Hand-over after my visit to the schools supplier. They put together class sets for coding lessons and want a wooden two-wheel car for the micro:bit V2, sold as a kit that pupils of ten and up build themselves. They expect to take 5,000 kits a year.

What they need:
- Pupils build it with simple hand tools. No glue or solder on the desks.
- It carries the micro:bit V2: a board 51.6 x 42 mm with five 4 mm contact holes in a line, at 0, ±11.43 and ±21.59 mm from the middle and 7 mm above its lower edge. The display faces forward. Both buttons, the touch pad and the USB socket stay within reach.
- Two white lamps at the front, switched by the pupil's program.
- It fits a storage tray cell 100 mm long, 95 mm wide and 120 mm high.
- At most 200 g ready to run, as class sets are carried from room to room.
- At least 0.2 m/s on fresh cells, and it turns on the spot within a 140 mm circle.
- 4.5 V from household alkaline cells, changed without tools. One set gives 0.6 h of steady driving. A pupil can switch it off by hand at once.
- Indoors, on level desks and smooth floors, including the 2 mm step where two desks meet.
- Beginners' programs jump from full forward to full reverse. On the level, the car must not end up on its face.
- It survives children's hands: 30 N sideways on a wheel's rim, 30 N up under the nose, 30 N backward against anything that stands up, and 50 N pressed down at the back.

Our side is the usual kit maker's: laser, router, printers, a small mill and packing benches, with outside firms for sheet metal, turned parts, plastic and rubber moulding, circuit boards and catalogue goods.

The designer's answer:

## What the lesson asks of the car

The controller is 51.6 mm wide and must face forward, so it stands upright across a box 54 mm clear inside. My first estimate is 155 g, but the pieces as sized add up to about 176 g, so I reckon with that.

Hardest pull: the 2 mm step. With 64 mm wheels the lever is √(32² − 30²) = 11.1 mm. The wheels carry about 1.4 N, so each needs 1.4 × 11.1 / 2 ≈ 8 mN·m.

## Motors, cells and balance

| Choice | Taken | Alternative, and why it loses |
|---|---|---|
| Drive | two 9 g servos that turn endlessly | Two common gear motors, about 30 g each, bring the car to 218 g and need a driver bridge |
| Cells | three AAA, 52 mm holder | An AA holder with the same end room is 58 mm long, over the 54 mm inside. The cells add 35 g |
| Cell position | stacked crosswise behind the controller | On the floor they lower the mass, but lie at the bottom of a deep box and need their own leads |
| Third support | ball castor behind | A second ball in front makes four supports, so a small hump can unload the driven tyres |
| Box joints | pressed tabs | Screwed joints add a nut and screw at each point; glue is ruled out |

A servo gives 40 mN·m steadily, five times the step's demand, and 120 mN·m stalled. At 470°/s (8.2 rad/s) the car does 8.2 × 0.032 = 0.26 m/s.

## Keeping it off its face

High cells have a price. I estimate the centre of mass at 8 mm behind the axle and 44 mm up, so the tail lifts at 9.81 × 8.1 / 44 = 1.8 m/s² of braking. The servos easily exceed that.

Moving mass back doesn't cure it. To withstand 0.8 g, the centre would have to lie 35 mm behind the axle. With the castor at 39 mm, the tyres would keep a tenth of the weight and lose their grip.

The box can't catch itself either. Its lower front corner is √(21² + 13.5²) = 25 mm from the axle, less than the wheel's 32 mm radius, so it never touches the floor.

So a skid stands 18 mm ahead of the axle, 2.5 mm above the floor. It touches after 9° of nod, when the centre of mass is still about 6 mm behind the axle, and the car should drop back. Acetal slides on the desk.

## A push on the wheel's rim

30 N at 29 mm radius is 870 N·mm. Both servo screws lie on the axle's line, so the ears alone would pry over half their width: 870 / 6.1 = 143 N on two M2 screws in 2 mm plywood.

A 3 mm plywood brace from side to side therefore holds both servos by their tails. Over 18.4 mm the tail force is 47 N. Downward it goes into the floor. Upward, the 6 mm high beam sees about 600 N·mm on 18 mm³, or 33 MPa. On edge, thin birch plywood bears about 45 MPa along its face grain in tension but little over 30 in compression, so the brace must become 4 mm thick, which brings 25 MPa. The cell holder, 0.3 mm above, leaves no room for a deeper beam.

## A box that pupils press together

Every panel is flat with through cuts only. Tabs are 0.1 mm longer than their slots and have 0.4 mm lead-in corners. Slots are 0.2 mm wider than the sheet, because plywood varies in thickness. The floor and both circuit boards also tab into the sides, so these stay together when an end panel comes off.

Dips in the sides let fingers reach the switch and plugs. The front window bares the buttons, and a 21 mm notch above it bares the rest of the display and the touch pad.

| Piece | Material | Process, and what it asks |
|---|---|---|
| Front, rear and two side panels, floor | 2 mm plywood | laser; both sides are one pattern |
| Servo brace, castor plate | 3 mm plywood | laser; face grain along the brace's beam |
| Nose skid | 2 mm acetal | laser; one flat profile with its own hook |
| Wheel, 2 | ABS | injection moulding; 1.5° draft, parted at the rim's ridge |
| Tyre, 2 | silicone | pressed in a shut mould; stripped off the core |
| Carrier and lamp boards | FR4 | etched, routed, soldered |

At 10,000 wheels a year a mould is justified, and the servo's spline needs it: its teeth are only 0.25 mm deep, too fine to cut in plywood.

Bought: servos, controller, cell holder, 12 mm ball castor, switch, lamps, spacers, keyed headers, screws and nuts.

The castor stack sets the box level to within a degree: 6.5 mm of ball and cup, 3 mm of plate and 12 mm of spacer reach the floor panel's underside at 21.5 mm.

## Power and leads

The carrier board holds the cells on its back and the controller in front, on five soldered spacers that also carry the signals. Both servos stalled draw 1.4 A, so the supply has a 1.5 A resettable fuse, a guard against reversed cells and a 3 A switch. The switch lever stands 20 mm from the plugs when on, and 16 mm when off.

A separate 3.3 V regulator feeds the controller. Fuse, guard and regulator aren't in the model yet. Three flat leads run above the cells, down the right side and forward through the brace. Shrouded headers take each plug one way round. No lead crosses a moving joint.

## Building and service

1. The boards come to us soldered. We glue the castor into its plate and glue on the ribbon that lifts out the cells.
2. Pupils screw the controller to its spacers and a servo to each side. Square nuts lock against the servo case, so a screwdriver from outside is enough.
3. They bolt the castor plate under the floor and press in the brace.
4. With the right side lying down, floor, lamp board, carrier board and left side go on in turn, with the leads threaded on the way.
5. Rear panel, skid and front panel follow. The front panel shuts the skid in.
6. Tyres, wheels, hub screws, the carrier's three plugs and the cells come last.

Cells change from above with the leads plugged in. The window's edge half covers the controller's screws, so the front panel must come off to release it.

## The brief, checked

| Target | Verdict |
|---|---|
| Tray cell | Met: 84 x 83 x 104 mm, over tyres, hub screws and board ears, in 100 x 95 x 120 mm |
| 200 g | Met on estimate: 155 g at first, about 176 g summed over the pieces |
| 0.2 m/s, fresh cells | Met: 0.26 m/s; about a quarter slower when they are nearly flat |
| 140 mm turning circle | Met: 121 mm, set by the rear corners |
| 4.5 V, cells changed by hand | Met: 3 × 1.5 V; the ribbon lifts the cells out through the open top |
| Switching off by hand | Met as drawn, and to be tested with pupils: off lies toward the plugs, so a finger reaches through the left side's dip, about 40 mm long at the lever's height, and pushes the lever 4 mm inward. With off on the outer side, a fingertip would have to squeeze between plugs and lever to stop the car. Switching on does use that gap. The nearest plug ends 0.7 mm right of the car's middle and the lever starts 15.5 mm left of it, which leaves 16 mm; with the plugs 2 mm further left it would be 14 mm, tight for older pupils |
| 0.6 h | To be tested: 0.25 Ah / 0.4 A = 0.62 h leaves almost no reserve. If it falls short, the servos must draw less, as AA cells would bring 211 g |
| 2 mm step | The skid clears it by 0.5 mm. Climbing it is to be tested, above all backward: that takes 1.4 × 11.1 = 16 mN·m, and only 1.7 × 8.1 = 14 mN·m holds the tail down, so it lifts. If the car then sticks on its skid, mass must move back |
| Full reversal on the level | To be tested; the nod's momentum is still to be worked out, and may ask for a skid further forward |
| Hand loads | Not met yet: the push on a wheel's rim needs the thicker brace. Nose, uprights and back still need their sums, and all are to be tested |
| Display, touch pad, USB socket, two lamps | Met: the 21 mm notch clears the 17 mm display and 9 mm pad, the socket opens upward, and ring P1 switches the lamps |
| Buttons within reach | To be tested with small fingers: the caps lie 1.7 mm below the panel's face, centred 2.5 mm from two edges of the window, which must grow if they can't be pressed |
| Hand tools, no glue or solder | Met: cross-point screwdrivers and a small spanner |
| 5,000 a year | Processes suit it; not costed |

Trade-offs I accept, and points that stay open:
- On a downhill slope of about 6°, I expect a full reversal to throw the car over. A short ramp in the program avoids it.
- A step above 2.5 mm stops the skid.
- The tabs' 0.1 mm grip is no more than the laser's scatter, so each batch of sheet needs a test comb.
- If one spoke took the whole rim load it would see almost 60 MPa, too much for ABS. The rim must share it, and the load test has to prove that before the mould is cut; otherwise the spokes must be thickened.
- The cell holder has no lid. Sold as a toy, the car would need a screwed one, against the brief's change of cells without tools, so the supplier must say before release how it will be sold.

design.py (build123d, millimetres) builds the pieces and their assembly, and ends with product, the parts list, where each made piece names the folder of its shop programs. Part 1 of 2:

FILE: design.py
"""Wooden two-wheel micro:bit car. X points forward, Y left, Z up; the axle lies at x = 0."""
import math

from build123d import *


# Plywood box; heights count from the panels' lower edge
SHEET = 2  # panels are cut free, without snap-out bridges
THICK_SHEET = 3  # servo brace and castor plate
BODY_L, BODY_W, BODY_H = 73, 62, 72
INSIDE_W = 54
TAB_L, TAB_PITCH = 12, 24.5
FLOOR_UP, FLOOR_TAB_L = 3, 10
FLOOR_SIDE_PITCH = 32  # two floor tabs in each side, the front one behind the wheel
TAB_GRIP = 0.1  # a slot is this much shorter than its tab, as set on a test comb for each batch of sheet
SLOT_PLAY = 0.2  # and this much wider, since the sheet's thickness varies
TAB_LEAD = 0.4  # lead-in corner of a tab
DIP_TOP_L, DIP_BOTTOM_L, DIP_DEPTH = 47, 21, 18.5
WINDOW_W, WINDOW_H, WINDOW_UP, NOTCH_W = 45, 16.5, 37, 21  # the controller's key housings back the two flaps above the window
LAMP_PITCH, LAMP_UP, LAMP_HOLE = 37, 13.5, 10.5
SLITS, SLIT_PITCH, SLIT_W, SLIT_H, GRILLE_UP = 8, 3, 1.8, 10, 15.5
AXLE_BACK, AXLE_UP = 21, 13.5
M2_HOLE, M2_5_HOLE, M3_HOLE = 2.2, 2.7, 3.4

# Wheel and tyre; z = 0 is the tyre's middle plane and +z the outer face
TYRE_D, TYRE_W, TYRE_SHOULDER = 64, 8, 1.2
TYRE_STRETCH = 1  # the tyre's bore and groove are moulded this much under the rim
RIM_D, RIM_BORE, RIM_W = 58, 54, 7.6
RIDGE_D, RIDGE_W = 60.5, 3  # keeps the tyre on the rim
WEB_TOP, WHEEL_BLEND = 3.2, 0.6
HUB_LOW, WEB_LOW = 0, 1.2  # the spokes deepen from the rim to the hub
HUB_D, HUB_TOP, HUB_SLOPE = 20, 3.8, 0.6
SEAT_D, SEAT_Z = 5.6, 3
BOSS_D, SOCKET_DEPTH, SOCKET_FLOOR = 8.4, 2.6, 1.3
SOCKET_PLAY, SOCKET_LEAD = 0.1, 0.3
SPOKES, SPOKE_W, OPENING_IN, OPENING_OUT, OPENING_R = 5, 6.5, 10.5, 25, 2
FLUTE_L, FLUTE_W, FLUTE_DEPTH, FLUTE_AT, FLUTE_DRAFT = 9, 2.4, 0.6, 19, 20
DRAFT = 1.5

SERVO_L, SERVO_W, SERVO_TOP, SERVO_DOWN, SERVO_NOSE, SERVO_R = 22.8, 12.2, 6.8, 15.9, 6.1, 0.6
SERVO_SEAMS, SEAM = (3.6, -10.2), 0.25
CASE_SCREW_PITCH, CASE_SCREW_D, CASE_SCREW_SUNK = (19.6, 9), 2, 0.6
EARS_L, EAR_T, EAR_PITCH, EAR_HOLE, EAR_R = 32.3, 2.5, 27.8, 2, 1
COLLAR_D, COLLAR_H, GEAR_COVER_D, GEAR_COVER_AT = 11.6, 4, 5.6, -6.6
SPLINE_D, SPLINE_ROOT, SPLINE_TEETH, SPLINE_H = 4.8, 4.3, 21, 3
BUSH_D, BUSH_DEPTH, OUTPUT_THREAD_DEPTH = 5.2, 2, 4
SERVO_PLAY = 0.5
LEAD_Z, LEAD_MOUTH = -11.9, (3, 3.9, 1.7)

# Brace from side to side that holds both servos by their tails, so that a push on a rim doesn't pry at their ears; heights count from the axle
BRACE_X, BRACE_TOP = -3, 12.2  # its ends lie in the upright slots above the servos
BRACE_PLAY, BRACE_LEDGE = 0.2, 7  # round a servo's case, and under it
BRACE_OPENING = (11, 9)  # guides the three leads

# Nose skid of black acetal. It clears a level floor, and catches the car when it nods on stopping or reversing
SKID_CLEAR, SKID_R, SKID_RAKE = 2.5, 3, 40
SKID_BACK, SKID_NECK, SKID_HOOK = 16, 6, (5, 2)  # from the floor's front edge; the hook lies on the floor

# Flat three-wire leads: points and headings. They pass above the cells to the right side, run down it and loop under the cells' way out.
# As sold they are 180 long; the rest of their slack lies on the floor
WIRE_D, LEAD_BEND, LEAD_STRAIGHT, LEAD_FAN = 1.1, 4, 3.5, 14
WIRE_COLOURS = ("#4a2418 plastic", "#b8321e plastic", "#ee7c34 plastic")  # ground, supply, signal
RIGHT_LOOP = [((-17, -16, 85.5), (-0.3, -1, -0.1)), ((-15.5, -25.8, 77), (0, 0, -1)), ((-19, -25.5, 48), (-0.4, 0, -1)), ((-28, -14, 35), (0.1, 1, -0.4))]
LAMP_LOOP = [((-19, -15, 85), (-0.3, -1, -0.15)), ((-20, -25.8, 77), (-0.2, 0, -1)), ((-29, -25.5, 46), (-0.3, 0, -1)), ((-33, -11, 35), (0.2, 1, -0.4))]
LEFT_LOOP = [((-21, -14, 84.5), (-0.3, -1, -0.15)), ((-24.5, -25.8, 77), (-0.5, 0, -1)), ((-41, -25.5, 46), (-0.3, 0, -1)), ((-42, -7, 36), (0.3, 1, -0.3))]

# micro:bit V2; the origin is the middle ring hole, z = 0 the back of the board
PCB = 1.6
BIT_W, BIT_H, BIT_BELOW, BIT_R = 51.6, 42, 7, 3
RINGS = (-21.59, -11.43, 0, 11.43, 21.59)  # P0, P1, P2, 3V and GND of the micro:bit edge connector
RING_HOLE, RING_D, RING_SEAT, PLATING = 4, 6, 4.2, 0.1
FINGERS, FINGER_PITCH, FINGER_W, FINGER_H, FINGER_END, RING_FINGER_W = 40, 1.27, 0.9, 4.2, 6.5, 4.6
MATRIX_Y, MATRIX_PITCH, MATRIX_LED = 13.5, 4, (0.9, 1.7, 0.6)
BUTTON_PITCH, BUTTON_Y, BUTTON_BOX, BUTTON_CAP = 40, 14, (6, 6, 3.5), (3.5, 1)
TOUCH_Y, TOUCH_PAD, TOUCH_LINE = 28, (9, 5), 1
USB_BOX, USB_MOUTH = (7.5, 5.5, 2.7), (6.9, 4, 1.9)
JST_X, JST_BOX, JST_MOUTH = -20, (8, 7.5, 5.5), (5.8, 5, 3.6)
BIT_CHIPS = [((0, 17), (9, 9, 2.8)), ((13, 20), (7, 7, 1)), ((-14, 20), (5, 5, 1)),  # speaker, processor, USB chip
             ((18, 9), (2, 2, 1)), ((-10, 31), (4.5, 4.5, 2.5))]  # motion sensor, reset key
RING_UP = 37

# Carrier board with two ears; the origin is the middle spacer, +z faces forward
CARRIER_BACK = 15.5  # from the car's front face to the board's back
CARRIER_W, CARRIER_TOP, BOARD_R = 52, 36, 1
CARRIER_EAR_W, CARRIER_EAR_FOOT, CARRIER_EAR_H, CARRIER_EAR_FLANK, CARRIER_EAR_R = 21, 33, 17, 27, 4
CARRIER_TAB_TOP = 9
CARRIER_TAB_L = 20
BOARD_PLAY, SHOULDER_PLAY = 0.3, 0.4  # across a board's tab in its slot, and of its shoulders between the sides
SHOULDER_L, ROUTER_R = 2, 0.5
SPACER_D, SPACER_H, SPIGOT_D, SPIGOT_H, SPIGOT_HOLE = 6, 6, 4.2, 1.4, 4.4
PORT_PITCH, PORT_X, PORT_Y = 4.5, -6.5, 31  # far enough right for a fingertip between the plugs and the switch lever
SWITCH_AT = (19.5, 30.5)

# Holder for three AAA cells (IEC LR03, 10.5 x 44.5 at most); z = 0 is its underside
HOLDER_L, HOLDER_W, HOLDER_H, HOLDER_R, HOLDER_Y = 52, 36, 12.5, 1, 7
HOLDER_WALL, HOLDER_SIDE, CELL_LIFT = 1.5, 1.1, 0.6  # the clips keep the cells off the screw heads
CELL_D, CELL_L, CELL_EDGE, CELL_PITCH, CELL_NUB = 10.3, 44.3, 0.4, 11.5, (3.7, 1.2)
HOLDER_GAP = (26, 9)  # room for fingers
CLIP_BORE, CLIP_W, CLIP_T, CLIP_OVER, CLIP_BARB, CLIP_PITCHES = 10.6, 5, 0.8, 2.7, 0.35, (16, 30, 16)  # two clips for each cell
CONTACT_T, CONTACT_W, CONTACT_H, CONTACT_STUD = 0.4, 8.4, 7.4, (3.4, 0.7)
COIL_R, COIL_TIP_R, COIL_WIRE, COIL_TURNS = 3.2, 1.8, 0.5, 3
COIL_PRESS = 0.3  # the springs stand as fitted; free, they are long enough for the shortest cell
HOLDER_PIN_W, HOLDER_PIN_L, HOLDER_PIN_HOLE = 0.9, 3, 1.2
HOLDER_SCREWS = ((-16.5, -CELL_PITCH), (16.5, CELL_PITCH))
RIBBON_W, RIBBON_T, RIBBON_GLUED, RIBBON_TAIL = 10, 0.2, 8, (18, 1)  # lies under the cells and pulls them out of their clips

# Slide switch, 2.54 mm headers and their plugs
SWITCH_BOX, SWITCH_LEVER, SWITCH_TRAVEL = (12.7, 6.9, 8), (4, 3, 5), 4
SWITCH_SUNK, SWITCH_PLAY = 1, 0.2
SWITCH_PIN, SWITCH_PIN_PITCH, SWITCH_HOLE = (1.2, 0.4, 3.2), 4.7, 1.6
PIN_PITCH, PIN_W, PIN_OUT, PIN_TAIL, PIN_HOLE = 2.54, 0.64, 6, 3, 1
PLUG_BOX = (2.6, 7.8, 14)
PLUG_BEVEL, SHROUD_WALL, SHROUD_PLAY, SHROUD_LEAD = 0.8, 0.7, 0.1, 0.3  # two bevels key a plug in its header's shroud
PLUG_CONTACT, PLUG_WINDOW, PLUG_ENTRY = (0.6, 0.6, 6.5), (0.4, 1.5, 3), (1.4, 3)

# Lamp board; the origin lies between the lamps, +z faces forward
LAMP_BOARD_BACK, LAMP_TAB_L = 8.1, 8
LED_D = 10
LED_H, LED_DOME = 7, 1.6  # a low, wide-angle lens
LED_FLANGE, LED_LEG, LED_HOLE = (11, 1.5), (0.5, 0.5, 3), 0.9

# Press-in ball castor 12, in a plate that hangs under the floor on two spacers; z = 0 is the seat of its rim
CASTOR_PITCH, CASTOR_PLATE, CASTOR_GLUE_GAP = 30, (40, 26), 0.1
CASTOR_SPACER = (6, 3.2, 12)  # outside, bore and length
BALL_D, BALL_OUT, BALL_PLAY = 12, 6.5, 0.1
CUP_D, CUP_H, CUP_R, CUP_RIM, CUP_LIP = 18, 9.5, 2.2, (22, 2), (13, 2.5)

# ISO 7045 pan heads (diameter, height), countersunk heads (diameter) and ISO 4032 nuts (across flats, height), by thread
PAN_HEAD = {2: (4, 1.6), 3: (5.6, 2.4)}
SUNK_HEAD = {2.5: 5.6, 3: 5.6}
NUT = {2.5: (5, 2), 3: (5.5, 2.4)}
LOCK_COLLAR = {3: (5.2, 4.4, 1.6)}  # of ISO 10511 nuts: diameter at foot and top, height
SQUARE_NUT = (4, 4, 1.2)  # DIN 562 M2: its corners meet the servo's end wall, so it needs no spanner

# Places that follow from the sizes
AXLE_Z = TYRE_D / 2
BASE = AXLE_Z - AXLE_UP
FRONT, REAR = AXLE_BACK, AXLE_BACK - BODY_L
MIDDLE = (FRONT + REAR) / 2
FLOOR_Z = BASE + FLOOR_UP
FLOOR_TAB_PITCH = FLOOR_TAB_L + SHEET + SLOT_PLAY  # the nose skid passes between the tabs
SERVO_MID = SERVO_NOSE - SERVO_L / 2
SERVO_Y = INSIDE_W / 2 - EAR_T
SPLINE_TOP = SERVO_TOP + COLLAR_H + SPLINE_H
EAR_HOLES = [SERVO_MID + way * EAR_PITCH / 2 for way in (-1, 1)]
BIT_TOP = BIT_H - BIT_BELOW
CARRIER_X, LAMP_BOARD_X = FRONT - CARRIER_BACK, FRONT - LAMP_BOARD_BACK
CARRIER_TAB_Y = CARRIER_TAB_TOP - CARRIER_TAB_L / 2
SHOULDER_W = INSIDE_W - SHOULDER_PLAY
THREE = (-1, 0, 1)
PORTS = [(PORT_X + k * PORT_PITCH, PORT_Y) for k in THREE]
CELLS = [(k * CELL_PITCH, 1 if k else -1) for k in THREE]  # row, and the way its plus points
CELL_Z = HOLDER_WALL + CELL_LIFT + CELL_D / 2
CONTACT_X = HOLDER_L / 2 - HOLDER_WALL - CONTACT_T / 2
CELL_PLUS_X = CONTACT_X - CONTACT_T / 2 - CONTACT_STUD[1]
HOLDER_PINS = ((CONTACT_X, -CELL_PITCH), (-CONTACT_X, CELL_PITCH))  # plus, minus
CARRIER_CELL_PINS = [(x, HOLDER_Y - y) for x, y in HOLDER_PINS]
CARRIER_SCREWS = [(x, HOLDER_Y - y) for x, y in HOLDER_SCREWS]
CASTOR_X, BALL_DOWN = REAR + CASTOR_PLATE[1] / 2, BALL_OUT - BALL_D / 2

AHEAD, BEHIND, ABOVE, BELOW = (1, 0, 0), (-1, 0, 0), (0, 0, 1), (0, 0, -1)
UP = (Align.CENTER, Align.CENTER, Align.MIN)
DOWN = (Align.CENTER, Align.CENTER, Align.MAX)
FOOT = (Align.CENTER, Align.MIN)
HEAD = (Align.CENTER, Align.MAX)


def end_panel_outline():
    """Front and rear panel alike: three slots up each side, two for the floor."""
    with BuildSketch() as outline:
        Rectangle(BODY_W, BODY_H, align=FOOT)
        with Locations((0, BODY_H / 2)), GridLocations(INSIDE_W + SHEET, TAB_PITCH, 2, 3):
            Rectangle(SHEET + SLOT_PLAY, TAB_L - TAB_GRIP, mode=Mode.SUBTRACT)
        with Locations((0, FLOOR_UP + SHEET / 2)), GridLocations(FLOOR_TAB_PITCH, 0, 2, 1):
            Rectangle(FLOOR_TAB_L - TAB_GRIP, SHEET + SLOT_PLAY, mode=Mode.SUBTRACT)
    return outline.sketch


def make_front_panel():
    with BuildPart() as panel:
        with BuildSketch():
            add(end_panel_outline())
            with Locations((0, WINDOW_UP)):
                Rectangle(WINDOW_W, WINDOW_H, align=FOOT, mode=Mode.SUBTRACT)
                Rectangle(NOTCH_W, BODY_H, align=FOOT, mode=Mode.SUBTRACT)
            with Locations((0, LAMP_UP)), GridLocations(LAMP_PITCH, 0, 2, 1):
                Circle(LAMP_HOLE / 2, mode=Mode.SUBTRACT)
            with Locations((0, GRILLE_UP)), GridLocations(SLIT_PITCH, 0, SLITS, 1):
                Rectangle(SLIT_W, SLIT_H, mode=Mode.SUBTRACT)
        extrude(amount=SHEET)
    return panel.part


def make_rear_panel():
    with BuildPart() as panel:
        extrude(end_panel_outline(), amount=SHEET)  # slots as in the front panel
    return panel.part


def tab_tips(sketch, along=Axis.X):
    ends = sketch.vertices().group_by(along)
    return ends[0] + ends[-1]


def make_side_panel():
    with BuildPart() as panel:
        with BuildSketch() as outline:
            Rectangle(BODY_L - 2 * SHEET, BODY_H, align=FOOT)
            with Locations((0, BODY_H / 2)), GridLocations(0, TAB_PITCH, 1, 3):
                Rectangle(BODY_L, TAB_L)
            chamfer(tab_tips(outline), TAB_LEAD)
            low = BODY_H - DIP_DEPTH
            Polygon((-DIP_BOTTOM_L / 2, low), (DIP_BOTTOM_L / 2, low), (DIP_TOP_L / 2, BODY_H), (-DIP_TOP_L / 2, BODY_H), align=None, mode=Mode.SUBTRACT)
            with Locations((SERVO_MID - MIDDLE, AXLE_UP)):  # window and screw holes of a 9 g servo
                Rectangle(SERVO_L + SERVO_PLAY, SERVO_W + SERVO_PLAY, mode=Mode.SUBTRACT)
                with GridLocations(EAR_PITCH, 0, 2, 1):
                    Circle(M2_HOLE / 2, mode=Mode.SUBTRACT)
            with Locations((BRACE_X - MIDDLE, AXLE_UP)):
                Rectangle(THICK_SHEET + SLOT_PLAY, BRACE_TOP + BRACE_PLAY / 2, align=FOOT, mode=Mode.SUBTRACT)
            with Locations((0, FLOOR_UP + SHEET / 2)), GridLocations(FLOOR_SIDE_PITCH, 0, 2, 1):
                Rectangle(FLOOR_TAB_L - TAB_GRIP, SHEET + SLOT_PLAY, mode=Mode.SUBTRACT)
            with Locations((CARRIER_X + PCB / 2 - MIDDLE, RING_UP + CARRIER_TAB_Y)):
                Rectangle(PCB + BOARD_PLAY, CARRIER_TAB_L - TAB_GRIP, mode=Mode.SUBTRACT)
            with Locations((LAMP_BOARD_X + PCB / 2 - MIDDLE, LAMP_UP)):
                Rectangle(PCB + BOARD_PLAY, LAMP_TAB_L - TAB_GRIP, mode=Mode.SUBTRACT)  # lamp board, behind the wheel
        extrude(amount=SHEET)
    return panel.part


def make_floor():
    with BuildPart() as floor:
        with BuildSketch() as outline:
            Rectangle(BODY_L - 2 * SHEET, INSIDE_W)
            with GridLocations(0, FLOOR_TAB_PITCH, 1, 2):
                Rectangle(BODY_L, FLOOR_TAB_L)
            with GridLocations(FLOOR_SIDE_PITCH, 0, 2, 1):
                Rectangle(FLOOR_TAB_L, INSIDE_W + 2 * SHEET)
            chamfer(tab_tips(outline) + tab_tips(outline, Axis.Y), TAB_LEAD)
            with Locations((CASTOR_X - MIDDLE, 0)), GridLocations(0, CASTOR_PITCH, 1, 2):
                Circle(M3_HOLE / 2, mode=Mode.SUBTRACT)  # castor screws
            with Locations((BRACE_X - MIDDLE, 0)):
                Rectangle(THICK_SHEET + SLOT_PLAY, FLOOR_TAB_L - TAB_GRIP, mode=Mode.SUBTRACT)  # servo brace
            with Locations((FRONT - SHEET - SKID_NECK / 2 - MIDDLE, 0)):
                Rectangle(SKID_NECK, SHEET + SLOT_PLAY, mode=Mode.SUBTRACT)  # nose skid
        extrude(amount=SHEET)
    return floor.part


def make_servo_brace():
    """The origin lies at the height of the axle, between the servos."""
    jaw, tail, foot = (SERVO_W + BRACE_PLAY) / 2, SERVO_Y - SERVO_DOWN - BRACE_PLAY, FLOOR_Z + SHEET - AXLE_Z
    with BuildPart() as brace:
        with BuildSketch() as outline:
            with Locations((0, BRACE_TOP)):
                Rectangle(INSIDE_W + 2 * SHEET, BRACE_TOP - jaw, align=HEAD)
                Rectangle(2 * tail, BRACE_TOP - foot, align=HEAD)
            with Locations((0, foot)):
                Rectangle(2 * (tail + BRACE_LEDGE), -foot - jaw, align=FOOT)
                Rectangle(FLOOR_TAB_L, SHEET, align=HEAD)
            ledge_tips = outline.vertices().filter_by(lambda v: math.isclose(v.Y, -jaw) and abs(v.X) > tail + TAB_LEAD)
            chamfer(tab_tips(outline) + outline.vertices().group_by(Axis.Y)[0] + ledge_tips, TAB_LEAD)
            Rectangle(*BRACE_OPENING, mode=Mode.SUBTRACT)
        extrude(amount=THICK_SHEET)
    return brace.part


def make_nose_skid():
    """The origin is the floor's lower front edge. The skid hooks over the floor, and the front panel shuts it in."""
    hook, chin, tip = SHEET + SLOT_PLAY, -FLOOR_UP - SLOT_PLAY, SKID_CLEAR + SKID_R - FLOOR_Z
    hook_end, hook_top = -SKID_NECK - SKID_HOOK[0], hook + SKID_HOOK[1]
    with BuildPart() as skid:
        with BuildSketch():
            with BuildLine():
                Polyline((SHEET, tip), (SHEET, chin), (0, chin), (0, hook_top), (hook_end, hook_top), (hook_end, hook + TAB_LEAD), (hook_end + TAB_LEAD, hook),
                         (-SKID_NECK, hook), (-SKID_NECK, 0), (-SKID_BACK, 0), (-SKID_BACK, chin))
                nose = CenterArc((SHEET - SKID_R, tip), SKID_R, 0, SKID_RAKE - 180)
                Line(nose @ 1, (-SKID_BACK, chin))
            make_face()
        extrude(amount=SHEET)
    return skid.part


def make_castor_plate():
    with BuildPart() as plate:
        with BuildSketch():
            SlotOverall(*CASTOR_PLATE)
            Circle((CUP_D + CASTOR_GLUE_GAP) / 2, mode=Mode.SUBTRACT)
            with GridLocations(CASTOR_PITCH, 0, 2, 1):
                Circle(M3_HOLE / 2, mode=Mode.SUBTRACT)
        extrude(amount=THICK_SHEET)
    return plate.part


def spline_outline(play=0):
    """The micro servo spline: 21 teeth on 4.8 mm."""
    with BuildSketch() as spline:
        corners = [Vector((SPLINE_ROOT if k % 2 else SPLINE_D) / 2 + play / 2, 0).rotate(Axis.Z, 180 * k / SPLINE_TEETH) for k in range(2 * SPLINE_TEETH)]
        Polygon(*corners, align=None)
    return spline.sketch


def make_wheel():
    lean = math.tan(math.radians(DRAFT))
    rim, bore, ridge, edge = RIM_D / 2, RIM_BORE / 2, RIDGE_D / 2, RIM_W / 2
    boss_end = SOCKET_FLOOR - SOCKET_DEPTH
    with BuildPart() as wheel:
        with BuildSketch(Plane.XZ) as section:
            Polygon(
                (0, boss_end), (BOSS_D / 2, boss_end), (BOSS_D / 2 + lean * (HUB_LOW - boss_end), HUB_LOW), (HUB_D / 2, HUB_LOW),  # boss
                (bore, WEB_LOW), (bore + lean * (WEB_LOW + edge), -edge), (rim - lean * (edge - RIDGE_W / 2), -edge),  # inner half of the rim
                (rim, -RIDGE_W / 2), (ridge - lean * RIDGE_W / 2, -RIDGE_W / 2), (ridge, 0), (ridge - lean * RIDGE_W / 2, RIDGE_W / 2), (rim, RIDGE_W / 2),  # ridge
                (rim - lean * (edge - RIDGE_W / 2), edge), (bore + HUB_SLOPE / 2, edge), (bore - HUB_SLOPE / 2, WEB_TOP),  # outer half of the rim
                (HUB_D / 2, WEB_TOP), (HUB_D / 2 - HUB_SLOPE, HUB_TOP), (SEAT_D / 2 + HUB_SLOPE, HUB_TOP), (SEAT_D / 2, SEAT_Z), (0, SEAT_Z),  # hub and screw seat
                align=None)
            fillet(section.vertices().filter_by(lambda v: 0 < v.X and not math.isclose(v.X, ridge) and Vector(v) != Vector(HUB_D / 2, HUB_LOW)), WHEEL_BLEND)
        revolve(axis=Axis.Z)
        with BuildSketch(Plane.XY.offset(WEB_TOP)) as openings:
            Circle(OPENING_OUT)
            Circle(OPENING_IN, mode=Mode.SUBTRACT)
            with PolarLocations(FLUTE_AT, SPOKES, 90):
                Rectangle(rim, SPOKE_W, mode=Mode.SUBTRACT)
            fillet(openings.vertices(), OPENING_R)
        extrude(amount=HUB_LOW - WEB_TOP, taper=DRAFT, mode=Mode.SUBTRACT)
        with BuildSketch(Plane.XY.offset(WEB_TOP)), PolarLocations(FLUTE_AT, SPOKES, 90):
            SlotOverall(FLUTE_L, FLUTE_W)
        extrude(amount=-FLUTE_DEPTH, taper=FLUTE_DRAFT, mode=Mode.SUBTRACT)
        fillet(wheel.edges(Select.LAST).group_by(Axis.Z)[0], WHEEL_BLEND)
        with BuildSketch(Plane.XY.offset(boss_end)):
            add(spline_outline(SOCKET_PLAY))
        extrude(amount=SOCKET_DEPTH, mode=Mode.SUBTRACT)
        with Locations((0, 0, boss_end)):
            Cone(SPLINE_D / 2 + SOCKET_LEAD, SPLINE_ROOT / 2 - SOCKET_LEAD, 2 * SOCKET_LEAD, align=UP, mode=Mode.SUBTRACT)
        Hole(M2_HOLE / 2)
    return wheel.part


def make_tyre():
    with BuildPart() as tyre:
        with BuildSketch(Plane.XZ) as section:
            with Locations((TYRE_D / 2, 0)):
                Rectangle((TYRE_D - RIM_D + TYRE_STRETCH) / 2, TYRE_W, align=(Align.MAX, Align.CENTER))
            fillet(section.vertices().group_by(Axis.X)[-1], TYRE_SHOULDER)
            Rectangle(RIDGE_D - TYRE_STRETCH, RIDGE_W, mode=Mode.SUBTRACT)
            fillet(section.vertices().filter_by(lambda v: math.isclose(abs(v.Y), RIDGE_W / 2)), WHEEL_BLEND)
        revolve(axis=Axis.Z)
    return tyre.part


def board_tabs(length):
    """A strip from side panel to side panel, with a tab between two shoulders at each end."""
    with BuildSketch() as strip:
        Rectangle(SHOULDER_W, length + 2 * SHOULDER_L)
        Rectangle(INSIDE_W + 2 * SHEET, length)
        fillet(strip.vertices().filter_by(lambda v: math.isclose(abs(v.X), SHOULDER_W / 2)), ROUTER_R)
        chamfer(tab_tips(strip), TAB_LEAD)
    return strip.sketch


def make_carrier_board():
    ear = CARRIER_EAR_W / 2
    with BuildSketch() as one_ear:
        with BuildLine():
            RadiusArc((-ear, 0), (0, CARRIER_EAR_H), CARRIER_EAR_FLANK)
            RadiusArc((0, CARRIER_EAR_H), (ear, 0), CARRIER_EAR_FLANK)
            Line((ear, 0), (-ear, 0))
        make_face()
        fillet(one_ear.vertices().sort_by(Axis.Y)[-1], CARRIER_EAR_R)
    with BuildPart() as board:
        with BuildSketch() as outline:
            Rectangle(CARRIER_W, CARRIER_EAR_FOOT, align=FOOT)
            Rectangle(CARRIER_W - CARRIER_EAR_W, CARRIER_TOP, align=FOOT)
            with Locations((0, CARRIER_EAR_FOOT)), GridLocations(CARRIER_W - CARRIER_EAR_W, 0, 2, 1):
                add(one_ear.sketch)
            with Locations((0, CARRIER_TAB_Y)):
                add(board_tabs(CARRIER_TAB_L))
            fillet(outline.vertices().filter_by(lambda v: math.isclose(v.Y, CARRIER_TOP)), BOARD_R)
        extrude(amount=PCB)
        with Locations(*[(x, 0) for x in RINGS]):
            Hole(SPIGOT_HOLE / 2)
        with Locations(*CARRIER_SCREWS):
            Hole(M2_5_HOLE / 2)
        with Locations(*CARRIER_CELL_PINS):
            Hole(HOLDER_PIN_HOLE / 2)
        with Locations(*PORTS), GridLocations(0, PIN_PITCH, 1, 3):
            Hole(PIN_HOLE / 2)
        with Locations(SWITCH_AT), GridLocations(SWITCH_PIN_PITCH, 0, 3, 1):
            Hole(SWITCH_HOLE / 2)
    return board.part


def make_lamp_board():
    with BuildPart() as board:
        extrude(board_tabs(LAMP_TAB_L), amount=PCB)
        with GridLocations(LAMP_PITCH, 0, 2, 1), GridLocations(0, PIN_PITCH, 1, 2):
            Hole(LED_HOLE / 2)
        with GridLocations(0, PIN_PITCH, 1, 3):
            Hole(PIN_HOLE / 2)
    return board.part


# Bought units

def make_servo_case():
    with BuildPart() as case:
        with Locations((SERVO_MID, 0, -SERVO_DOWN)):
            Box(SERVO_L, SERVO_W, SERVO_TOP + SERVO_DOWN, align=UP)
        fillet(case.edges().filter_by(Axis.Z), SERVO_R)
        with BuildSketch(*[Plane.XY.offset(z) for z in SERVO_SEAMS]), Locations((SERVO_MID, 0)):  # lid, middle and floor
            Rectangle(SERVO_L + 1, SERVO_W + 1)
            Rectangle(SERVO_L - 2 * SEAM, SERVO_W - 2 * SEAM, mode=Mode.SUBTRACT)
        extrude(amount=SEAM, mode=Mode.SUBTRACT)
        with BuildSketch(), Locations((SERVO_MID, 0)):
            RectangleRounded(EARS_L, SERVO_W, EAR_R)
            with GridLocations(EAR_PITCH, 0, 2, 1):
                Circle(EAR_HOLE / 2, mode=Mode.SUBTRACT)
        extrude(amount=EAR_T)
        with BuildSketch(Plane.XY.offset(SERVO_TOP)):
            Circle(COLLAR_D / 2)
            with Locations((GEAR_COVER_AT, 0)):
                Circle(GEAR_COVER_D / 2)
        extrude(amount=COLLAR_H)
        with Locations((0, 0, SERVO_TOP + COLLAR_H)):
            Hole(BUSH_D / 2, BUSH_DEPTH)
        with Locations((SERVO_NOSE, 0, LEAD_Z)):  # the lead's way out
            Box(*LEAD_MOUTH, mode=Mode.SUBTRACT)
        with Locations((SERVO_MID, 0, -SERVO_DOWN)), GridLocations(*CASE_SCREW_PITCH, 2, 2):  # sunk heads of the case screws
            Cylinder(CASE_SCREW_D / 2, CASE_SCREW_SUNK, align=UP, mode=Mode.SUBTRACT)
    return case.part


def make_servo_output():
    with BuildPart() as output:
        with BuildSketch(Plane.XY.offset(SPLINE_TOP)):
            add(spline_outline())
        extrude(amount=-SPLINE_H)
        with Locations((0, 0, SPLINE_TOP - SPLINE_H)):
            Cylinder(SPLINE_D / 2, BUSH_DEPTH, align=DOWN)
        with Locations((0, 0, SPLINE_TOP)):
            Hole(1, OUTPUT_THREAD_DEPTH)  # M2
    return output.part


def make_controller_board():
    with BuildPart() as board:
        with BuildSketch(), Locations((0, -BIT_BELOW)):
            RectangleRounded(BIT_W, BIT_H, BIT_R, align=FOOT)
        extrude(amount=PCB)
        with Locations(*[(x, 0) for x in RINGS]):
            Hole(RING_HOLE / 2 + PLATING)
        for place, size in BIT_CHIPS:
            with Locations(place):
                Box(*size, align=DOWN)
        with Locations((0, BUTTON_Y, PCB)), GridLocations(BUTTON_PITCH, 0, 2, 1):
            Box(*BUTTON_BOX, align=UP)
            Cylinder(BUTTON_CAP[0] / 2, BUTTON_BOX[2] + BUTTON_CAP[1], align=UP)
    return board.part


def make_controller_contacts():
    places = [(k - (FINGERS - 1) / 2) * FINGER_PITCH for k in range(1, FINGERS - 1)]
    fingers = [x for x in places if all(abs(x - ring) > 2 * FINGER_PITCH for ring in RINGS)]
    with BuildPart() as contacts:
        with BuildSketch(Plane.XY.offset(PCB)):
            with Locations(*[(x, 0) for x in RINGS]):
                Circle(RING_D / 2)
                Rectangle(RING_FINGER_W, FINGER_END, align=HEAD)
            with Locations(*[(x, -FINGER_END) for x in fingers]):
                Rectangle(FINGER_W, FINGER_H, align=FOOT)
            with Locations((0, TOUCH_Y)):
                SlotOverall(*TOUCH_PAD)
                SlotOverall(*[size - 2 * TOUCH_LINE for size in TOUCH_PAD], mode=Mode.SUBTRACT)
        extrude(amount=PLATING)
        with Locations(*[(x, 0) for x in RINGS]):
            Cylinder(RING_HOLE / 2 + PLATING, PCB, align=UP)
            Cylinder(RING_D / 2, PLATING, align=DOWN)
        with Locations(*[(x, 0, PCB + PLATING) for x in RINGS]):
            CounterSinkHole(RING_HOLE / 2, RING_SEAT / 2, counter_sink_angle=90)
    return contacts.part


def make_controller_matrix():
    with BuildPart() as matrix:
        with Locations((0, MATRIX_Y, PCB)), GridLocations(MATRIX_PITCH, MATRIX_PITCH, 5, 5):
            Box(*MATRIX_LED, align=UP)
    return matrix.part


def top_edge_socket(x, box, mouth):
    """A socket on the controller's back that opens upward."""
    flush = (Align.CENTER, Align.MAX, Align.CENTER)
    with BuildPart() as socket:
        with Locations((x, BIT_TOP, -box[2] / 2)):
            Box(*box, align=flush)
            Box(*mouth, align=flush, mode=Mode.SUBTRACT)
    return socket.part


def make_controller_usb_socket():
    return top_edge_socket(0, USB_BOX, USB_MOUTH)  # micro-USB B


def make_controller_battery_socket():
    return top_edge_socket(JST_X, JST_BOX, JST_MOUTH)  # JST PH, two poles


def make_spacer():
    with BuildPart() as spacer:
        Cylinder(SPACER_D / 2, SPACER_H, align=UP)
        Cylinder(SPIGOT_D / 2, SPIGOT_H, align=DOWN)
        Hole(1.5)  # M3
    return spacer.part


def make_holder_tray():
    with BuildPart() as tray:
        with BuildSketch():
            RectangleRounded(HOLDER_L, HOLDER_W, HOLDER_R)
        extrude(amount=HOLDER_H)
        with Locations((0, 0, HOLDER_WALL)):
            Box(HOLDER_L - 2 * HOLDER_WALL, HOLDER_W - 2 * HOLDER_SIDE, HOLDER_H, align=UP, mode=Mode.SUBTRACT)
            with Locations(*HOLDER_SCREWS):
                CounterSinkHole(M2_5_HOLE / 2, SUNK_HEAD[2.5] / 2, counter_sink_angle=90)
        with Locations((0, 0, HOLDER_H)):
            Box(HOLDER_GAP[0], HOLDER_W, HOLDER_GAP[1], align=DOWN, mode=Mode.SUBTRACT)
        with BuildSketch(*[Plane.YZ.offset(way * pitch / 2).shift_origin((way * pitch / 2, y, HOLDER_WALL + CELL_LIFT + CLIP_BORE / 2)) for (y, _), pitch in zip(CELLS, CLIP_PITCHES) for way in (-1, 1)]):
            Circle(CLIP_BORE / 2 + CLIP_T)
            Circle(CLIP_BORE / 2, mode=Mode.SUBTRACT)
            Rectangle(CELL_D - 2 * CLIP_BARB, CELL_D, align=FOOT, mode=Mode.SUBTRACT)
            with Locations((0, CLIP_OVER)):
                Rectangle(2 * CELL_D, CELL_D, align=FOOT, mode=Mode.SUBTRACT)
        extrude(amount=CLIP_W / 2, both=True)
        with Locations(*HOLDER_PINS):
            Box(CONTACT_T, HOLDER_PIN_W, HOLDER_WALL, align=UP, mode=Mode.SUBTRACT)
    return tray.part


def make_holder_contacts():
    """A stud and a conical spring for each cell, two bridges that put the cells in series, and two board pins."""
    reach = CONTACT_X + CELL_PLUS_X - CELL_L + COIL_PRESS - COIL_WIRE / 2 - CONTACT_T / 4
    coil = Helix(reach / COIL_TURNS, reach, COIL_R, cone_angle=-math.degrees(math.atan((COIL_R - COIL_TIP_R) / reach)))
    with BuildPart() as spring:
        with BuildSketch(Plane(coil @ 0, z_dir=coil % 0)):
            Circle(COIL_WIRE / 2)
        sweep(path=coil, is_frenet=True)
    with BuildPart() as contacts:
        with Locations(*[(x, y, CELL_Z) for x, y in HOLDER_PINS]):
            Box(CONTACT_T, CONTACT_W, CONTACT_H)
            Box(CONTACT_T, HOLDER_PIN_W, CELL_Z + HOLDER_PIN_L, align=DOWN)
        with Locations(*[(-x, y / 2, CELL_Z) for x, y in HOLDER_PINS]):
            Box(CONTACT_T, CONTACT_W + CELL_PITCH, CONTACT_H)
        with Locations(*[Location((way * CELL_PLUS_X, y, CELL_Z), (0, 90 * way, 0)) for y, way in CELLS]):
            Cylinder(CONTACT_STUD[0] / 2, CONTACT_STUD[1], align=UP)
        with Locations(*[Location((-way * (CONTACT_X - CONTACT_T / 4), y, CELL_Z), (0, 90 * way, 0)) for y, way in CELLS]):
            add(spring.part)
    return contacts.part


def make_pull_ribbon():
    """In the holder's frame: glued to the carrier's face, round its lower edge, through both finger gaps and out over the top cell."""
    half = RIBBON_T / 2
    edge = HOLDER_Y - CARRIER_TAB_Y + CARRIER_TAB_L / 2 + SHOULDER_L + half
    face, bed, sill = -PCB - half, HOLDER_WALL + RIBBON_T, HOLDER_H - HOLDER_GAP[1] + RIBBON_T
    inside, outside = HOLDER_W / 2 - HOLDER_SIDE - RIBBON_T, HOLDER_W / 2 + RIBBON_T
    with BuildPart() as ribbon:
        with BuildSketch(Plane.YZ):
            with BuildLine():
                Polyline((edge - RIBBON_GLUED, face), (edge, face), (edge, 0), (outside, sill), (inside, sill), (inside, bed), (-inside, bed), (-inside, sill),
                         (-outside, sill + HOLDER_SIDE), (-outside, HOLDER_H), (RIBBON_TAIL[1] - outside, HOLDER_H + RIBBON_TAIL[0]))
                offset(amount=half, kind=Kind.INTERSECTION)
            make_face()
        extrude(amount=RIBBON_W / 2, both=True)
    return ribbon.part


def make_cell():
    with BuildPart() as cell:
        Cylinder(CELL_D / 2, CELL_L - CELL_NUB[1], align=UP)
        chamfer(cell.edges().filter_by(GeomType.CIRCLE), CELL_EDGE)
        Cylinder(CELL_NUB[0] / 2, CELL_L, align=UP)
    return cell.part


def make_switch_body():
    with BuildPart() as body:
        Box(*SWITCH_BOX, align=UP)
        with Locations((0, 0, SWITCH_BOX[2])):
            Box(SWITCH_LEVER[0] + SWITCH_TRAVEL, SWITCH_LEVER[1] + SWITCH_PLAY, SWITCH_SUNK, align=DOWN, mode=Mode.SUBTRACT)
        with GridLocations(SWITCH_PIN_PITCH, 0, 3, 1):
            Box(*SWITCH_PIN, align=DOWN)
    return body.part


def make_switch_lever():
    with BuildPart() as lever:  # stands at ON; a push inward, toward the plugs, switches off
        with Locations((SWITCH_TRAVEL / 2, 0, SWITCH_BOX[2] - SWITCH_SUNK)):
            Box(*SWITCH_LEVER, align=UP)
    return lever.part


def make_header_pin():
    with BuildPart() as pin:
        with Locations((0, 0, -PIN_TAIL)):
            Box(PIN_W, PIN_W, PIN_TAIL + PIN_PITCH + PIN_OUT, align=UP)
        chamfer(pin.edges().filter_by(Plane.XY), PIN_W / 4)
    return pin.part


def plug_outline(play=0):
    """The servo plug's section, with two bevelled corners."""
    with BuildSketch() as outline:
        Rectangle(PLUG_BOX[0] + 2 * play, PLUG_BOX[1] + 2 * play)
        chamfer(outline.vertices().group_by(Axis.X)[-1], PLUG_BEVEL)
    return outline.sketch


def make_header_bar():
    """The shroud takes a plug one way round, and only on all three pins."""
    wall = SHROUD_PLAY + SHROUD_WALL
    with BuildPart() as bar:
        Box(PLUG_BOX[0] + 2 * wall, PLUG_BOX[1] + 2 * wall, PIN_PITCH + PIN_OUT, align=UP)
        with BuildSketch(Plane.XY.offset(PIN_PITCH)):
            add(plug_outline(SHROUD_PLAY))
        extrude(amount=PIN_OUT, mode=Mode.SUBTRACT)
        chamfer(bar.faces().sort_by(Axis.Z)[-1].inner_wires()[0].edges(), SHROUD_LEAD)
        with GridLocations(0, PIN_PITCH, 1, 3):
            Box(PIN_W, PIN_W, PIN_PITCH, align=UP, mode=Mode.SUBTRACT)
    return bar.part


def make_plug():
    """Three-pole JR servo plug for 0.64 mm square pins at 2.54 mm pitch: with the bevels at +x, ground lies at +y and the signal at -y."""
    with BuildPart() as plug:
        extrude(plug_outline(), amount=PLUG_BOX[2])
        with GridLocations(0, PIN_PITCH, 1, 3):
            Box(*PLUG_CONTACT, align=UP, mode=Mode.SUBTRACT)
            with Locations((0, 0, PLUG_BOX[2])):
                Hole(PLUG_ENTRY[0] / 2, PLUG_ENTRY[1])
            with Locations(((PLUG_WINDOW[0] - PLUG_BOX[0]) / 2, 0, PLUG_BOX[2] / 2)):  # latches of the contacts
                Box(*PLUG_WINDOW, mode=Mode.SUBTRACT)
    return plug.part


def make_headlamp():
    with BuildPart() as led:
        with BuildSketch(Plane.XZ):
            with BuildLine():
                Polyline((0, LED_H), (0, 0), (LED_FLANGE[0] / 2, 0), (LED_FLANGE[0] / 2, LED_FLANGE[1]), (LED_D / 2, LED_FLANGE[1]), (LED_D / 2, LED_H - LED_DOME))
                TangentArc((0, LED_H), (LED_D / 2, LED_H - LED_DOME), tangent=(1, 0))
            make_face()
        revolve(axis=Axis.Z)
        with GridLocations(0, PIN_PITCH, 1, 2):
            Box(*LED_LEG, align=DOWN)
    return led.part


def make_castor_cup():
    with BuildPart() as cup:
        Cylinder(CUP_D / 2, CUP_H, align=UP)
        fillet(cup.edges().group_by(Axis.Z)[-1], CUP_R)
        Cylinder(CUP_RIM[0] / 2, CUP_RIM[1], align=DOWN)
        Cone(CUP_LIP[0] / 2, CUP_D / 2, CUP_LIP[1], align=DOWN)  # cover that keeps the ball in
        with Locations((0, 0, -BALL_DOWN)):
            Sphere(BALL_D / 2 + BALL_PLAY, mode=Mode.SUBTRACT)
    return cup.part


def make_castor_ball():
    with BuildPart() as ball:
        with Locations((0, 0, -BALL_DOWN)):
            Sphere(BALL_D / 2)
    return ball.part


def make_castor_spacer():
    with BuildPart() as spacer:
        Cylinder(CASTOR_SPACER[0] / 2, CASTOR_SPACER[2], align=UP)
        Hole(CASTOR_SPACER[1] / 2)
    return spacer.part


def cross_recess(d, top):
    with BuildPart() as recess:
        with Locations((0, 0, top)), PolarLocations(0, 2, angular_range=180):
            Box(d, d / 4, 0.4 * d, align=DOWN)
    return recess.part


def make_pan_screw(d, length):
    across, high = PAN_HEAD[d]
    with BuildPart() as screw:
        Cylinder(across / 2, high, align=UP)
        fillet(screw.edges().sort_by(Axis.Z)[-1], 0.55 * high)
        Cylinder(d / 2, length, align=DOWN)
        chamfer(screw.edges().sort_by(Axis.Z)[0], 0.12 * d)
        add(cross_recess(d, high), mode=Mode.SUBTRACT)
    return screw.part


def make_countersunk_screw(d, length):
    across = SUNK_HEAD[d]
    with BuildPart() as screw:
        Cone(d / 2, across / 2, (across - d) / 2, align=DOWN)
        Cylinder(d / 2, length, align=DOWN)
        chamfer(screw.edges().sort_by(Axis.Z)[0], 0.12 * d)
        add(cross_recess(0.8 * d, 0), mode=Mode.SUBTRACT)
    return screw.part


def make_nut(d):
    flats, high = NUT[d]
    with BuildPart() as nut:
        with BuildSketch():
            RegularPolygon(flats / 2, 6, major_radius=False, rotation=30)
            Circle(d / 2, mode=Mode.SUBTRACT)
        extrude(amount=high)
    return nut.part


def make_square_nut():
    with BuildPart() as nut:
        Box(*SQUARE_NUT, align=UP)
        Hole(1)  # M2
    return nut.part


def make_lock_nut(d):
    foot, top, high = LOCK_COLLAR[d]
    with BuildPart() as nut:
        add(make_nut(d))
        with Locations((0, 0, NUT[d][1])):
            Cone(foot / 2, top / 2, high, align=UP)
        Hole(d / 2)
    return nut.part


def forward(x, up):
    """An upright board or panel that faces forward."""
    return Plane((x, 0, BASE + up), x_dir=(0, 1, 0), z_dir=(1, 0, 0)).location


def outward(side, x, y, z):
    """A frame whose z points out of the right (-1) or the left (1) side."""
    return Plane((x, side * y, z), x_dir=(-side, 0, 0), z_dir=(0, side, 0)).location


def flat_lead(mouth, loop, tail):
    """The brown, red and orange wire from a plug of the carrier, round a loop, to a tail that lies on edge: point, heading, pitch of the wires."""
    route = [(mouth + Vector(-back, 0, 0), BEHIND, Vector(0, 0, -PIN_PITCH)) for back in (0, LEAD_STRAIGHT)]
    route += [(at, way, Vector(-way[2], 0, way[0]).normalized() * WIRE_D) for at, way in loop]
    route += [(at, way, Vector(0, 0, pitch)) for at, way, pitch in tail]
    return [{"d": WIRE_D, "finish": colour, "through": [["body", Vector(at) + across * k, way] for at, way, across in route]}
            for k, colour in zip(THREE, WIRE_COLOURS)]


def servo_tail(side):
    """Forward between the servos and through the brace, then round into the nose of the case"""
    exit_y, turn = SERVO_Y + LEAD_Z, SERVO_NOSE + WIRE_D / 2
    lane = side * (exit_y - 2 * LEAD_BEND)
    way = [((EAR_HOLES[0], lane), AHEAD), ((turn, lane), AHEAD), ((turn + LEAD_BEND, side * (exit_y - LEAD_BEND)), (0, side, 0)),
           ((turn, side * exit_y), BEHIND), ((SERVO_NOSE - LEAD_MOUTH[0] / 2, side * exit_y), BEHIND)]
    return [((x, y, AXLE_Z), heading, WIRE_D) for (x, y), heading in way]


def lamp_tail(mouth):
    """Forward between the servos into the lamp board's plug"""
    return [(mouth + Vector(-back, 0, 0), AHEAD, pitch) for back, pitch in ((LEAD_FAN, WIRE_D), (LEAD_STRAIGHT, PIN_PITCH), (0, PIN_PITCH))]

if __name__ == "__main__":
    SIDES = (-1, 1)  # right, left
    OVER = Rot(180, 0, 0)
    carrier = forward(CARRIER_X, RING_UP)
    controller = carrier * Pos(0, 0, PCB + SPACER_H + PLATING)
    holder = carrier * Pos(0, HOLDER_Y) * OVER
    switch = carrier * Pos(*SWITCH_AT) * OVER
    lamps = forward(LAMP_BOARD_X, LAMP_UP)
    headers = [carrier * Pos(*at) * OVER * Rot(0, 0, 180) for at in PORTS] + [lamps * OVER]  # keyed with ground on top at the carrier, and below at the lamp board
    castor = Location((CASTOR_X, 0, BALL_OUT), (0, 0, 90))
    castor_posts = [castor * Pos(side * CASTOR_PITCH / 2, 0) for side in SIDES]
    servos = [Location((0, side * SERVO_Y, AXLE_Z), (-90 * side, 0, 0)) for side in SIDES]
    wheels = [outward(side, 0, SERVO_Y + SPLINE_TOP - SOCKET_FLOOR, AXLE_Z) for side in SIDES]

    side_panel, wheel, tyre, servo_case, servo_output = make_side_panel(), make_wheel(), make_tyre(), make_servo_case(), make_servo_output()
    spacer, cell, header_bar, header_pin, plug, headlamp = make_spacer(), make_cell(), make_header_bar(), make_header_pin(), make_plug(), make_headlamp()
    servo_screw, hub_screw, ring_screw, castor_screw = make_pan_screw(2, 8), make_pan_screw(2, 5), make_countersunk_screw(3, 6), make_pan_screw(3, 25)
    holder_screw, servo_nut, holder_nut, castor_nut, castor_spacer = make_countersunk_screw(2.5, 6), make_square_nut(), make_nut(2.5), make_lock_nut(3), make_castor_spacer()

    assembly = Compound(children=[
        forward(FRONT - SHEET, 0) * make_front_panel(),  # Front panel-1
        forward(REAR, 0) * make_rear_panel(),  # Rear panel-1
        *[Location((MIDDLE, y, BASE), (90, 0, 0)) * side_panel for y in (-INSIDE_W / 2, INSIDE_W / 2 + SHEET)],  # Side panel
        Location((MIDDLE, 0, FLOOR_Z)) * make_floor(),  # Floor-1
        forward(BRACE_X - THICK_SHEET / 2, AXLE_UP) * make_servo_brace(),  # Servo brace-1
        Location((FRONT - SHEET, SHEET / 2, FLOOR_Z), (90, 0, 0)) * make_nose_skid(),  # Nose skid-1
        *[place * servo_case for place in servos],  # Servo case
        *[place * Pos(0, 0, SOCKET_FLOOR - SPLINE_TOP) * servo_output for place in wheels],  # Servo output
        *[place * Pos(x, 0, EAR_T + SHEET) * servo_screw for place in servos for x in EAR_HOLES],  # Servo screw
        *[place * Pos(x, 0, 0) * OVER * servo_nut for place in servos for x in EAR_HOLES],  # Servo nut
        *[place * wheel for place in wheels],  # Wheel
        *[place * tyre for place in wheels],  # Tyre
        *[place * Pos(0, 0, SEAT_Z) * hub_screw for place in wheels],  # Hub screw
        carrier * make_carrier_board(),  # Carrier board-1
        *[carrier * Pos(x, 0, PCB) * spacer for x in RINGS],  # Spacer
        controller * make_controller_board(),  # Controller board-1
        controller * make_controller_contacts(),  # Controller contacts-1
        controller * make_controller_matrix(),  # Controller matrix-1
        controller * make_controller_usb_socket(),  # Controller USB socket-1
        controller * make_controller_battery_socket(),  # Controller battery socket-1
        *[controller * Pos(x, 0, PCB + PLATING + (SUNK_HEAD[3] - RING_SEAT) / 2) * ring_screw for x in RINGS],  # Ring screw
        holder * make_holder_tray(),  # Battery holder tray-1
        holder * make_holder_contacts(),  # Battery holder contacts-1
        holder * make_pull_ribbon(),  # Pull ribbon-1
        *[holder * Pos(x, y, HOLDER_WALL) * holder_screw for x, y in HOLDER_SCREWS],  # Holder screw
        *[carrier * Pos(x, y, PCB) * holder_nut for x, y in CARRIER_SCREWS],  # Holder nut
        *[holder * Location((way * (CELL_PLUS_X - CELL_L), y, CELL_Z), (0, 90 * way, 0)) * cell for y, way in CELLS],  # Cell
        switch * make_switch_body(),  # Switch body-1
        switch * make_switch_lever(),  # Switch lever-1
        *[place * header_bar for place in headers],  # Header bar
        *[place * Pos(0, k * PIN_PITCH) * header_pin for place in headers for k in THREE],  # Header pin
        *[place * Pos(0, 0, PIN_PITCH) * plug for place in headers],  # Plug
        lamps * make_lamp_board(),  # Lamp board-1
        *[lamps * Pos(side * LAMP_PITCH / 2, 0, PCB) * headlamp for side in SIDES],  # Headlamp
        castor * make_castor_cup(),  # Castor cup-1
        castor * make_castor_ball(),  # Castor ball-1
        castor * make_castor_plate(),  # Castor plate-1
        *[place * Pos(0, 0, THICK_SHEET) * castor_spacer for place in castor_posts],  # Castor spacer
        *[place * OVER * castor_screw for place in castor_posts],  # Castor screw
        *[place * Pos(0, 0, THICK_SHEET + CASTOR_SPACER[2] + SHEET) * castor_nut for place in castor_posts],  # Castor nut
    ])

    def copies(name, count):
        return [f"{name}-{k + 1}" for k in range(count)]

    def pins_of(header):
        return copies("Header pin", 3 * header)[-3:]

    PALE_WOOD = "#e0d8b8 plywood"
    SERVO = "hobby servo micro 9 g, turns on and on, 0.15 N m"
    CONTROLLER = "micro:bit V2 controller module with radio and 5 x 5 LED matrix, 3.3 V 0.3 W"
    HOLDER = "battery holder 3 x AAA, 52 x 36 x 12.5, board pins, 4.5 V"
    SWITCH = "slide switch SPDT, 12.7 x 6.9, 4 mm travel, lever 4"
    HEADER = "servo header with keyed shroud, 3 square pins at 2.54 mm pitch, 3 A"
    CASTOR = "ball castor 12, press-in 18, steel ball, 8 kg"
    CONTROLLER_PARTS = [f"Controller {part}-1" for part in ("board", "contacts", "matrix", "USB socket", "battery socket")]
    mouths = [(place * Pos(0, 0, PIN_PITCH + PLUG_BOX[2] - PLUG_ENTRY[1])).position for place in headers]
    NAMED = ((1, "right", -1), (2, "left", 1))

    product = {
        "name": "Wooden two-wheel micro:bit car",
        "yearly": 5000,
        "pieces": {
            "Front panel": {"folder": "front_panel", "material": "plywood", "finish": PALE_WOOD},
            "Rear panel": {"folder": "rear_panel", "material": "plywood", "finish": PALE_WOOD},
            "Side panel": {"folder": "side_panel", "material": "plywood", "finish": PALE_WOOD},
            "Floor": {"folder": "floor", "material": "plywood", "finish": PALE_WOOD},
            "Servo brace": {"folder": "servo_brace", "material": "plywood", "finish": PALE_WOOD},
            "Castor plate": {"folder": "castor_plate", "material": "plywood", "finish": PALE_WOOD},
            "Nose skid": {"folder": "nose_skid", "material": "acetal (POM)", "finish": "black plastic"},
            "Wheel": {"folder": "wheel", "material": "ABS", "finish": "black plastic"},
            "Tyre": {"folder": "tyre", "material": "silicone", "finish": "black rubber"},
            "Carrier board": {"folder": "carrier_board", "material": "FR4", "finish": "#14663c plastic"},
            "Lamp board": {"folder": "lamp_board", "material": "FR4", "finish": "#14663c plastic"},
            "Servo case": {"bought": SERVO, "material": "pa6, glass-filled", "finish": "#1c3cb4 plastic", "grams": 8.3},
            "Servo output": {"bought": SERVO, "material": "brass", "finish": "brass", "grams": 0.7,
                             "threads": [{"male": False, "d": 2, "pitch": 0.4, "from": [0, 0, SPLINE_TOP], "to": [0, 0, SPLINE_TOP - OUTPUT_THREAD_DEPTH]}]},
            "Controller board": {"bought": CONTROLLER, "material": "FR4", "finish": "#1c1c22 plastic", "grams": 8},
            "Controller contacts": {"bought": CONTROLLER, "material": "copper, gold plated", "finish": "gold", "grams": 0.3},
            "Controller matrix": {"bought": CONTROLLER, "material": "epoxy", "finish": "white plastic", "grams": 0.1},
            "Controller USB socket": {"bought": CONTROLLER, "material": "stainless steel", "finish": "nickel", "grams": 0.3},
            "Controller battery socket": {"bought": CONTROLLER, "material": "pa6", "finish": "#e6e0c4 plastic", "grams": 0.3},
            "Spacer": {"bought": "solder-on spacer M3 x 6, tinned steel", "material": "steel", "finish": "tin", "grams": 1.1,
                       "threads": [{"male": False, "d": 3, "pitch": 0.5, "from": [0, 0, SPACER_H], "to": [0, 0, -SPIGOT_H]}]},
            "Battery holder tray": {"bought": HOLDER, "material": "PP", "finish": "black plastic", "grams": 4.7},
            "Battery holder contacts": {"bought": HOLDER, "material": "spring steel, nickel plated", "finish": "nickel", "grams": 1.1, "flexible": True},
            "Pull ribbon": {"bought": "woven ribbon 10 x 0.2, cut to 80", "material": "polyester fabric", "finish": "white fabric", "grams": 0.1, "flexible": True},
            "Cell": {"bought": "CELL AAA", "material": "steel can, alkaline", "finish": "nickel", "grams": 11.2},
            "Switch body": {"bought": SWITCH, "material": "zinc steel", "finish": "zinc steel", "grams": 1.54},
            "Switch lever": {"bought": SWITCH, "material": "pom", "finish": "black plastic", "grams": 0.3},
            "Header bar": {"bought": HEADER, "material": "pa6 or pbt, glass-filled", "finish": "black plastic", "grams": 0.3},
            "Header pin": {"bought": HEADER, "material": "brass, gold flash", "finish": "gold", "grams": 0.04},
            "Plug": {"bought": "servo lead plug with keying bevels, 3 poles, 2.54 mm pitch, 3 A", "material": "pa6", "finish": "black plastic", "grams": 0.4},  # they come crimped on their leads
            "Headlamp": {"bought": "white LED 10 mm, wide angle, diffused, 3.1 V 20 mA", "material": "epoxy", "finish": "white plastic", "grams": 0.7},
            "Castor cup": {"bought": CASTOR, "material": "zinc steel", "finish": "zinc steel", "grams": 15.8},
            "Castor ball": {"bought": CASTOR, "material": "bearing steel", "finish": "chrome", "grams": 7.1},
            "Castor spacer": {"bought": "round spacer M3 x 12, bore 3.2, outside 6, nylon", "material": "pa6", "finish": "natural white nylon", "grams": 0.28},
            "Servo screw": {"bought": "ISO7045 M2x8"},  # with a locking patch on its thread
            "Servo nut": {"bought": "square nut DIN 562 M2", "material": "steel", "finish": "zinc steel", "grams": 0.12,
                          "threads": [{"male": False, "d": 2, "pitch": 0.4, "from": [0, 0, 0], "to": [0, 0, SQUARE_NUT[2]]}]},
            "Hub screw": {"bought": "ISO7045 M2x5"},  # with a locking patch on its thread
            "Ring screw": {"bought": "countersunk screw ISO 7046 M3 x 6, cross recess, locking patch", "material": "steel", "finish": "zinc steel", "grams": 0.4,
                           "threads": [{"male": True, "d": 3, "pitch": 0.5, "from": [0, 0, (3 - SUNK_HEAD[3]) / 2], "to": [0, 0, -6]}]},
            "Holder screw": {"bought": "ISO10642 M2.5x6"},  # with a locking patch on its thread
            "Holder nut": {"bought": "ISO4032 M2.5"},
            "Castor screw": {"bought": "ISO7045 M3x25"},
            "Castor nut": {"bought": "ISO10511 M3"},
        },
        "bodies": {
            "body": ["Floor-1"],
            **{f"{name} wheel": [f"{piece}-{n}" for piece in ("Servo output", "Wheel", "Tyre", "Hub screw")] for n, name, side in NAMED},
            "castor ball": ["Castor ball-1"],
            "switch lever": ["Switch lever-1"],
        },
        "joins": [
            *[[panel, end, "press"] for panel in ("Side panel-1", "Side panel-2", "Floor-1") for end in ("Front panel-1", "Rear panel-1")],
            *[[part, side, "press"] for part in ("Floor-1", "Carrier board-1", "Lamp board-1") for side in copies("Side panel", 2)],
            ["Servo brace-1", "Floor-1", "press"],
            ["Castor cup-1", "Castor plate-1", "glue"],  # at the factory; the load goes through the cup's rim
            ["Pull ribbon-1", "Carrier board-1", "glue"],
            *[[f"Tyre-{n}", f"Wheel-{n}", "press"] for n in (1, 2)],  # stretched over the ridge; it is drawn unstretched, and grows 0.9 across when fitted
            *[[part, "Carrier board-1", "solder"] for part in (*copies("Spacer", 5), *copies("Header pin", 9), "Switch body-1", "Battery holder contacts-1")],
            *[[part, "Lamp board-1", "solder"] for part in (*copies("Headlamp", 2), *pins_of(4))],
            *[[cell_copy, "Battery holder tray-1", "snap"] for cell_copy in copies("Cell", 3)],
            *[[f"Plug-{n}", pin, "press"] for n in (1, 2, 3, 4) for pin in pins_of(n)],  # sprung contacts grip the pins
        ],
        "joints": [
            *[{"name": f"{name} wheel", "type": "hinge", "on": "body", "moves": f"{name} wheel", "at": [0, side * (SERVO_Y + SPLINE_TOP - SPLINE_H), AXLE_Z], "axis": [0, 1, 0]} for n, name, side in NAMED],
            {"name": "castor", "type": "hinge", "on": "body", "moves": "castor ball", "at": [CASTOR_X, 0, BALL_D / 2], "axis": [0, 1, 0]},  # the ball rolls every way
            {"name": "power switch", "type": "slide", "on": "body", "moves": "switch lever", "at": switch.position, "axis": [0, -1, 0], "range": [0, SWITCH_TRAVEL]},
        ],
        # The servos give 0.15 N m and 500 degrees a second on 4.8 V. Fresh cells sag to 4.5 V with both running free, and to 3.8 V with both stalled.
        "drives": [{"joint": f"{name} wheel", "by": [f"Servo case-{n}", f"Servo output-{n}"], "rated": 0.04, "peak": 0.12, "speed": 470, "brake": False} for n, name, side in NAMED],
        "rolls": {"along": AHEAD, "wheels": [["right wheel", "Tyre-1"], ["left wheel", "Tyre-2"], ["castor", "Castor ball-1"]]},  # it also steers, by running the wheels at different speeds
        # Rails. VBAT: three AAA cells, 4.5 V, 0.4 A running and up to 1.4 A with both servos stalled, through the resettable 1.5 A fuse F1,
        # polarity guard Q1 and the 3 A slide switch, which stops both drives. Tracks, plugs and wires bear 2 A.
        # 3V3: regulator U1 on the carrier, 3.3 V 0.25 A, through spacers 4 and 5 to the controller's 3V and GND rings.
        # Right servo (driver inside, 0.7 A stalled): pulses from ring P0, header J1, first lead. Left servo: ring P2, header J3, third lead.
        # Headlamps (2 x 20 mA): ring P1, header J2, second lead, transistor Q1 on the lamp board. The sensors are the controller's own; there is no brake or encoder.
        "cables": [
            *flat_lead(mouths[0], RIGHT_LOOP, servo_tail(-1)),
            *flat_lead(mouths[1], LAMP_LOOP, lamp_tail(mouths[3])),
            *flat_lead(mouths[2], LEFT_LOOP, servo_tail(1)),
        ],
        # Cells, switch, plugs and USB socket are reached through the open top; the cells come out with the leads plugged in.
        # The box is built lying on its right side, and each step is held by its own tabs.
        # The front panel pulls off to bare the ring screws; floor, boards and rear panel keep the sides together meanwhile.
        "order": [
            {"group": "electronics", "steps": [
                {"put": ["Carrier board-1"]},
                {"put": copies("Spacer", 5), "from": AHEAD, "travel": 10},
                *[{"put": [f"Header bar-{n}", *pins_of(n)], "from": BEHIND, "travel": 15} for n in (1, 2, 3)],
                {"put": ["Switch body-1", "Switch lever-1"], "from": BEHIND, "travel": 15},
                {"put": ["Battery holder tray-1", "Battery holder contacts-1"], "from": BEHIND, "travel": 20},
                {"put": copies("Holder screw", 2), "from": BEHIND, "travel": 20},
                {"put": copies("Holder nut", 2), "from": AHEAD, "travel": 10},
                {"put": ["Pull ribbon-1"], "in_place": "threaded"},
                {"put": CONTROLLER_PARTS, "from": AHEAD, "travel": 15},
                {"put": copies("Ring screw", 5), "from": AHEAD, "travel": 15}]},
            *[{"group": f"{name} side", "steps": [
                {"put": [f"Side panel-{n}"]},
                {"put": [f"Servo case-{n}", f"Servo output-{n}"], "from": [0, -side, 0], "travel": 20},
                {"put": [f"Servo screw-{2 * n - 1}", f"Servo screw-{2 * n}"], "from": [0, side, 0], "travel": 20},
                {"put": [f"Servo nut-{2 * n - 1}", f"Servo nut-{2 * n}"], "from": [0, -side, 0], "travel": 20}]} for n, name, side in NAMED],
